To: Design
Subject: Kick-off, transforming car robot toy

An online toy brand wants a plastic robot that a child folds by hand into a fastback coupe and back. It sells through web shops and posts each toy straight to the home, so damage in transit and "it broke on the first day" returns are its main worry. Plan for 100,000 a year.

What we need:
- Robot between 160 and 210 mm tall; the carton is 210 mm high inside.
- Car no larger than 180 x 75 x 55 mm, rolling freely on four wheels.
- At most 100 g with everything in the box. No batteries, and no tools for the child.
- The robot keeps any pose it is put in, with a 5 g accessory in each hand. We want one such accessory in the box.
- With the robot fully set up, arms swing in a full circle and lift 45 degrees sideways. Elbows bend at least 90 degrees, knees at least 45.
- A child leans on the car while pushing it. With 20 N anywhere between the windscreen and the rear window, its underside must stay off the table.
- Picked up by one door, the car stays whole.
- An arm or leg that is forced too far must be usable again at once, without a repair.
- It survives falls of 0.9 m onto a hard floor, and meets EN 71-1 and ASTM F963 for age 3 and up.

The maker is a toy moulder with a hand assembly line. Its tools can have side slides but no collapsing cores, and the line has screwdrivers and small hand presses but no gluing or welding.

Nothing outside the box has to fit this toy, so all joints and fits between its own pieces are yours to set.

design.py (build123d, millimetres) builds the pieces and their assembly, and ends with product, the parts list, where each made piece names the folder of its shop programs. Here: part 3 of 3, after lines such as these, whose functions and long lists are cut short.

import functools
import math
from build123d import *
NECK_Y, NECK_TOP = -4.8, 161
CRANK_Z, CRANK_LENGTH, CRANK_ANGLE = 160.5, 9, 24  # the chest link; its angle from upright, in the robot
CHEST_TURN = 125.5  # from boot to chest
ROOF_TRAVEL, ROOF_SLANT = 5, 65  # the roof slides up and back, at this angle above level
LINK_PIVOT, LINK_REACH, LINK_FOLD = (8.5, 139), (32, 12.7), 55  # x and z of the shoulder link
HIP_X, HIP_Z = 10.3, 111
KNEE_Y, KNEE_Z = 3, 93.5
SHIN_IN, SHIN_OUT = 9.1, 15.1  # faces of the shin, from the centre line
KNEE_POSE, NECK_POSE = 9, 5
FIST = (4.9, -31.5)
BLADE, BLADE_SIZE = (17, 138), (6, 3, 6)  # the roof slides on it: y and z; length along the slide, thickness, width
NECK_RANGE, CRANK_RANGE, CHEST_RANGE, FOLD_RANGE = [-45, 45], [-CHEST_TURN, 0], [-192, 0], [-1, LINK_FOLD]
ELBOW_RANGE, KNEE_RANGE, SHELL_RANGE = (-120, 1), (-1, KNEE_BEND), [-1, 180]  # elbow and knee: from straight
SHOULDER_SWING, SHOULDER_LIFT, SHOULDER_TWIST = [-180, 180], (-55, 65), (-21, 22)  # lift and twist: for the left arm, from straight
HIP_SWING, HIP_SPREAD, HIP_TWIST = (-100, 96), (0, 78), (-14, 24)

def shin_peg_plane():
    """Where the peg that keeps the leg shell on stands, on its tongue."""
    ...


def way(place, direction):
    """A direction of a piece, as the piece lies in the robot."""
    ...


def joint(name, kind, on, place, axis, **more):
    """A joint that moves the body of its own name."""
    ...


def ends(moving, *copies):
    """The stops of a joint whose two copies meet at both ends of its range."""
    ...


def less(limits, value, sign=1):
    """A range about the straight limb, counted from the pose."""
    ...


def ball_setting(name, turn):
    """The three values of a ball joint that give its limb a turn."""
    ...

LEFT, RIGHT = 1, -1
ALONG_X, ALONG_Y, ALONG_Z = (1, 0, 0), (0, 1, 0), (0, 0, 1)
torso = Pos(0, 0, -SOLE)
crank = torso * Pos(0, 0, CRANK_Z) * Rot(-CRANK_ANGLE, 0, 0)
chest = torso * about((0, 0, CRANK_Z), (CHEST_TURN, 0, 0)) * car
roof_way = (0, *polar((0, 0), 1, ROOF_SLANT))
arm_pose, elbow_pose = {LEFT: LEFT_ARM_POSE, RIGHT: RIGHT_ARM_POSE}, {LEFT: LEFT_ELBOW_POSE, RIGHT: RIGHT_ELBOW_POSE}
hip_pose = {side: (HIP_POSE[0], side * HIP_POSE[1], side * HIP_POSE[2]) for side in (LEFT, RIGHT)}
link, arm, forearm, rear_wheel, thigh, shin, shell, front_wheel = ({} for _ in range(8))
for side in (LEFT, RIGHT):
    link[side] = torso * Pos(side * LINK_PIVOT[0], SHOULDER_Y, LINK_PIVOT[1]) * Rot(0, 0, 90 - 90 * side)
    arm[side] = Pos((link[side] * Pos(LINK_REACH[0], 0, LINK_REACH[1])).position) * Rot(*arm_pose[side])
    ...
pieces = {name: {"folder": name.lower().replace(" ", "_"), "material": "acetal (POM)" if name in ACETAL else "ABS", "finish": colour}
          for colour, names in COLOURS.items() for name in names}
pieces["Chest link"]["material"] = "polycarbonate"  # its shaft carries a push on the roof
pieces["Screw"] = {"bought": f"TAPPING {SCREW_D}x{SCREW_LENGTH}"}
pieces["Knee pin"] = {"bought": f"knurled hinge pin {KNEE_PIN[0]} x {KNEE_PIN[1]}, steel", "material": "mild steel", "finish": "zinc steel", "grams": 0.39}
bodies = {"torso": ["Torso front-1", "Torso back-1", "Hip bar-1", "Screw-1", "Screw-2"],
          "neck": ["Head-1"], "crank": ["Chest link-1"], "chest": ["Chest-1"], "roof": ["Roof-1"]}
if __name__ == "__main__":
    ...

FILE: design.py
    joints = [
        joint("neck", "hinge", "torso", torso * Pos(0, NECK_Y, NECK_TOP), ALONG_Z, range=less(NECK_RANGE, NECK_POSE), holds_by=["Torso back-1", "Head-1"]),
        joint("roof", "slide", "torso", torso * Pos(0, *BLADE), roof_way, range=[-ROOF_TRAVEL, 0], holds_by=["Torso back-1", "Roof-1"]),
        joint("crank", "hinge", "torso", crank, ALONG_X, range=CRANK_RANGE, after={"roof": -ROOF_TRAVEL, "neck": -NECK_POSE}, holds_by=["Torso front-1", "Chest link-1"]),
        joint("chest", "hinge", "crank", crank * Pos(0, 0, CRANK_LENGTH), ALONG_X, range=CHEST_RANGE, after={"roof": -ROOF_TRAVEL}, holds_by=["Chest link-1", "Chest-1"]),
    ]
    stops = [*ends(joints[0], "Torso front-1", "Head-1"), *ends(joints[1], "Torso back-1", "Roof-1"),
             {"joint": "crank", "at": -CHEST_TURN, "between": ["Torso front-1", "Chest link-1"]}, {"joint": "crank", "at": 0, "between": ["Torso back-1", "Chest link-1"]},
             {"joint": "chest", "at": 0, "between": ["Chest link-1", "Chest-1"]}]
    joins = [["Roof-1", "Torso back-1", "snap"], ["Chest-1", "Chest link-1", "snap"]]
    order = [
        {"put": ["Torso front-1"]},
        {"put": ["Head-1"], "from": ALONG_Y, "travel": 20},
        {"put": ["Chest link-1", "Hip bar-1", "Shoulder link-1", "Shoulder link-2"], "from": ALONG_Y, "travel": 20},
        {"put": ["Torso back-1"], "from": ALONG_Y, "travel": 15},
        {"put": ["Screw-1", "Screw-2"], "from": ALONG_Y, "travel": 20},
        {"put": ["Roof-1"], "from": roof_way, "travel": 25},
        {"put": ["Chest-1"], "from": way(chest, ALONG_X), "travel": 40},
    ]
    hands = []
    opened = {"roof": -ROOF_TRAVEL, "chest": -CHEST_TURN}
    straight, folded, parallel, closed, flipped_shells, rolling = ({} for _ in range(6))
    for side, name, other, number in ((LEFT, "left", "right", 1), (RIGHT, "right", "left", 2)):
        Link, Arm, Forearm, Thigh, Shin, Shell = f"Shoulder link-{number}", *(f"{name.title()} {piece}-1" for piece in ("upper arm", "forearm", "thigh", "shin", "leg shell"))
        Front, Rear, Pin = f"Wheel-{number}", f"Wheel-{number + 2}", f"Knee pin-{number}"
        fold, shoulder, elbow, hip, knee, flip, front, rear = (f"{name} {part}" for part in ("fold", "shoulder", "elbow", "hip", "knee", "shell", "front wheel", "rear wheel"))
        bodies |= {fold: [Link], shoulder: [Arm], elbow: [Forearm], rear: [Rear], hip: [Thigh, Pin], knee: [Shin], flip: [Shell], front: [Front]}
        (_, arm_y, arm_z), (hip_x, hip_y, hip_z) = arm_pose[side], hip_pose[side]
        undo = Rot(*arm_pose[side]).inverse()
        bent, tucked = {elbow: -90}, ball_setting(shoulder, Rot(0, side * (LINK_FOLD - 10), 0) * undo)
        upright = Rot(*hip_pose[side]).inverse()
        stretched = {**ball_setting(hip, Rot(0, -side * 4, 0) * upright), knee: -KNEE_POSE}
        joints += [
            joint(fold, "hinge", "torso", link[side], (0, -1, 0), range=FOLD_RANGE, after={**opened, **bent, **tucked}, holds_by=["Torso back-1", Link]),
            # With the chest down, an arm swings all round but lifts only some 45 degrees.
            # A ball's three ranges hold one at a time, and end about where the limb binds; forced on, it pops off
            joint(shoulder, "ball", fold, Pos(arm[side].position), ALONG_X, after={**opened, **bent}, holds_by=[Link, Arm],
                  range={"turn": SHOULDER_SWING, "lean": less(SHOULDER_LIFT, -arm_y, side), "tilt": less(SHOULDER_TWIST, arm_z, side)}),
            joint(elbow, "hinge", shoulder, forearm[side], ALONG_X, range=less(ELBOW_RANGE, elbow_pose[side]), holds_by=[Arm, Forearm]),
            joint(rear, "hinge", shoulder, rear_wheel[side], (0, 0, side)),
            joint(hip, "ball", "torso", Pos(thigh[side].position), ALONG_X, after={f"{other} hip.lean": -side * 15, f"{shoulder}.turn": -150}, lifted=True,
                  holds_by=["Hip bar-1", Thigh], range={"turn": less(HIP_SWING, hip_x), "lean": less(HIP_SPREAD, -hip_y, side), "tilt": less(HIP_TWIST, hip_z, side)}),
            joint(knee, "hinge", hip, shin[side] * Pos(side * HIP_X, KNEE_Y, KNEE_Z), ALONG_X, range=less(KNEE_RANGE, KNEE_POSE), lifted=True, holds_by=[Thigh, Shin]),
            joint(flip, "hinge", knee, shin[side] * Pos(side * SHIN_OUT, *list(shin_peg_plane().origin)[1:]), ALONG_X, range=SHELL_RANGE, lifted=True,
                  after=stretched, holds_by=[Shin, Shell]),
            joint(front, "hinge", flip, front_wheel[side], (0, 0, side)),
        ]
        named = {moving["name"]: moving for moving in joints}
        stops += [*ends(named[fold], "Torso front-1", Link), ends(named[elbow], Arm, Forearm)[1], *ends(named[knee], Thigh, Shin), *ends(named[flip], Shin, Shell)]
        hands.append({"on": Forearm, "at": list((forearm[side] * Pos(side * FIST[0], 0, FIST[1])).position), "payload_kg": 0.005})
        joins += [[*pair, "snap"] for pair in ((Arm, Link), (Forearm, Arm), (Rear, Arm), (Thigh, "Hip bar-1"), (Shell, Shin), (Front, Shell))] + [[Pin, Thigh, "press"]]
        order += [
            {"group": f"{name} arm", "steps": [{"put": [Arm]}, {"put": [Forearm, Rear], "from": way(arm[side], (side, 0, 0)), "travel": 15}]},
            {"put": [f"@{name} arm"], "from": way(arm[side], (side, 0, 0)), "travel": 20},
            {"group": f"{name} leg", "steps": [{"put": [Thigh]}, {"put": [Shin], "from": way(thigh[side], ALONG_Y), "travel": 15},
                                               {"put": [Pin], "from": way(thigh[side], (side, 0, 0)), "travel": 15}]},
            {"put": [f"@{name} leg"], "from": way(thigh[side], (side, 0, 0)), "travel": 12},
            {"put": [Shell], "from": way(shin[side], (side, 0, 0)), "travel": 25},
            {"put": [Front], "from": way(front_wheel[side], ALONG_Z), "travel": 12},
        ]
        straight |= {**ball_setting(shoulder, undo), elbow: -elbow_pose[side]}
        folded |= {fold: LINK_FOLD, **ball_setting(shoulder, Rot(0, side * LINK_FOLD, 0) * undo)}
        flipped_shells |= {flip: 180}
        parallel |= stretched
        closed |= ball_setting(hip, upright)
        rolling |= {front: 720, rear: 720}
    beside = ["Left door-1", "Right door-1", "Blaster-1"]
    order.append({"put": beside, "from": ALONG_Z, "travel": 20})

    product = {
        "name": "Transforming car robot toy",
        "yearly": 100000,
        "pieces": pieces,
        "bodies": bodies,
        "joins": joins,
        "joints": joints,
        "stops": stops,
        "order": order,
        "tools": hands,
        "beside": beside,
        "show": [
            {"move": {"neck": -35, "right shoulder.turn": -70, "right elbow": -50, "left shoulder.lean": 22, "left elbow": -80, "right hip.turn": -30, "right knee": 45},
             "seconds": 1},
            {"move": {"neck": -NECK_POSE, "roof": -ROOF_TRAVEL, **straight, **parallel}, "seconds": 0.9},
            {"move": {"chest": -CHEST_TURN, **closed}, "seconds": 1},
            {"move": folded, "seconds": 0.8},
            {"move": {"crank": -CHEST_TURN, "chest": 0, **flipped_shells}, "seconds": 1.5},
            {"move": rolling, "seconds": 1, "steady": True},
        ],
        "spec": {"size": [None, None, 180], "grams": 81},
    }
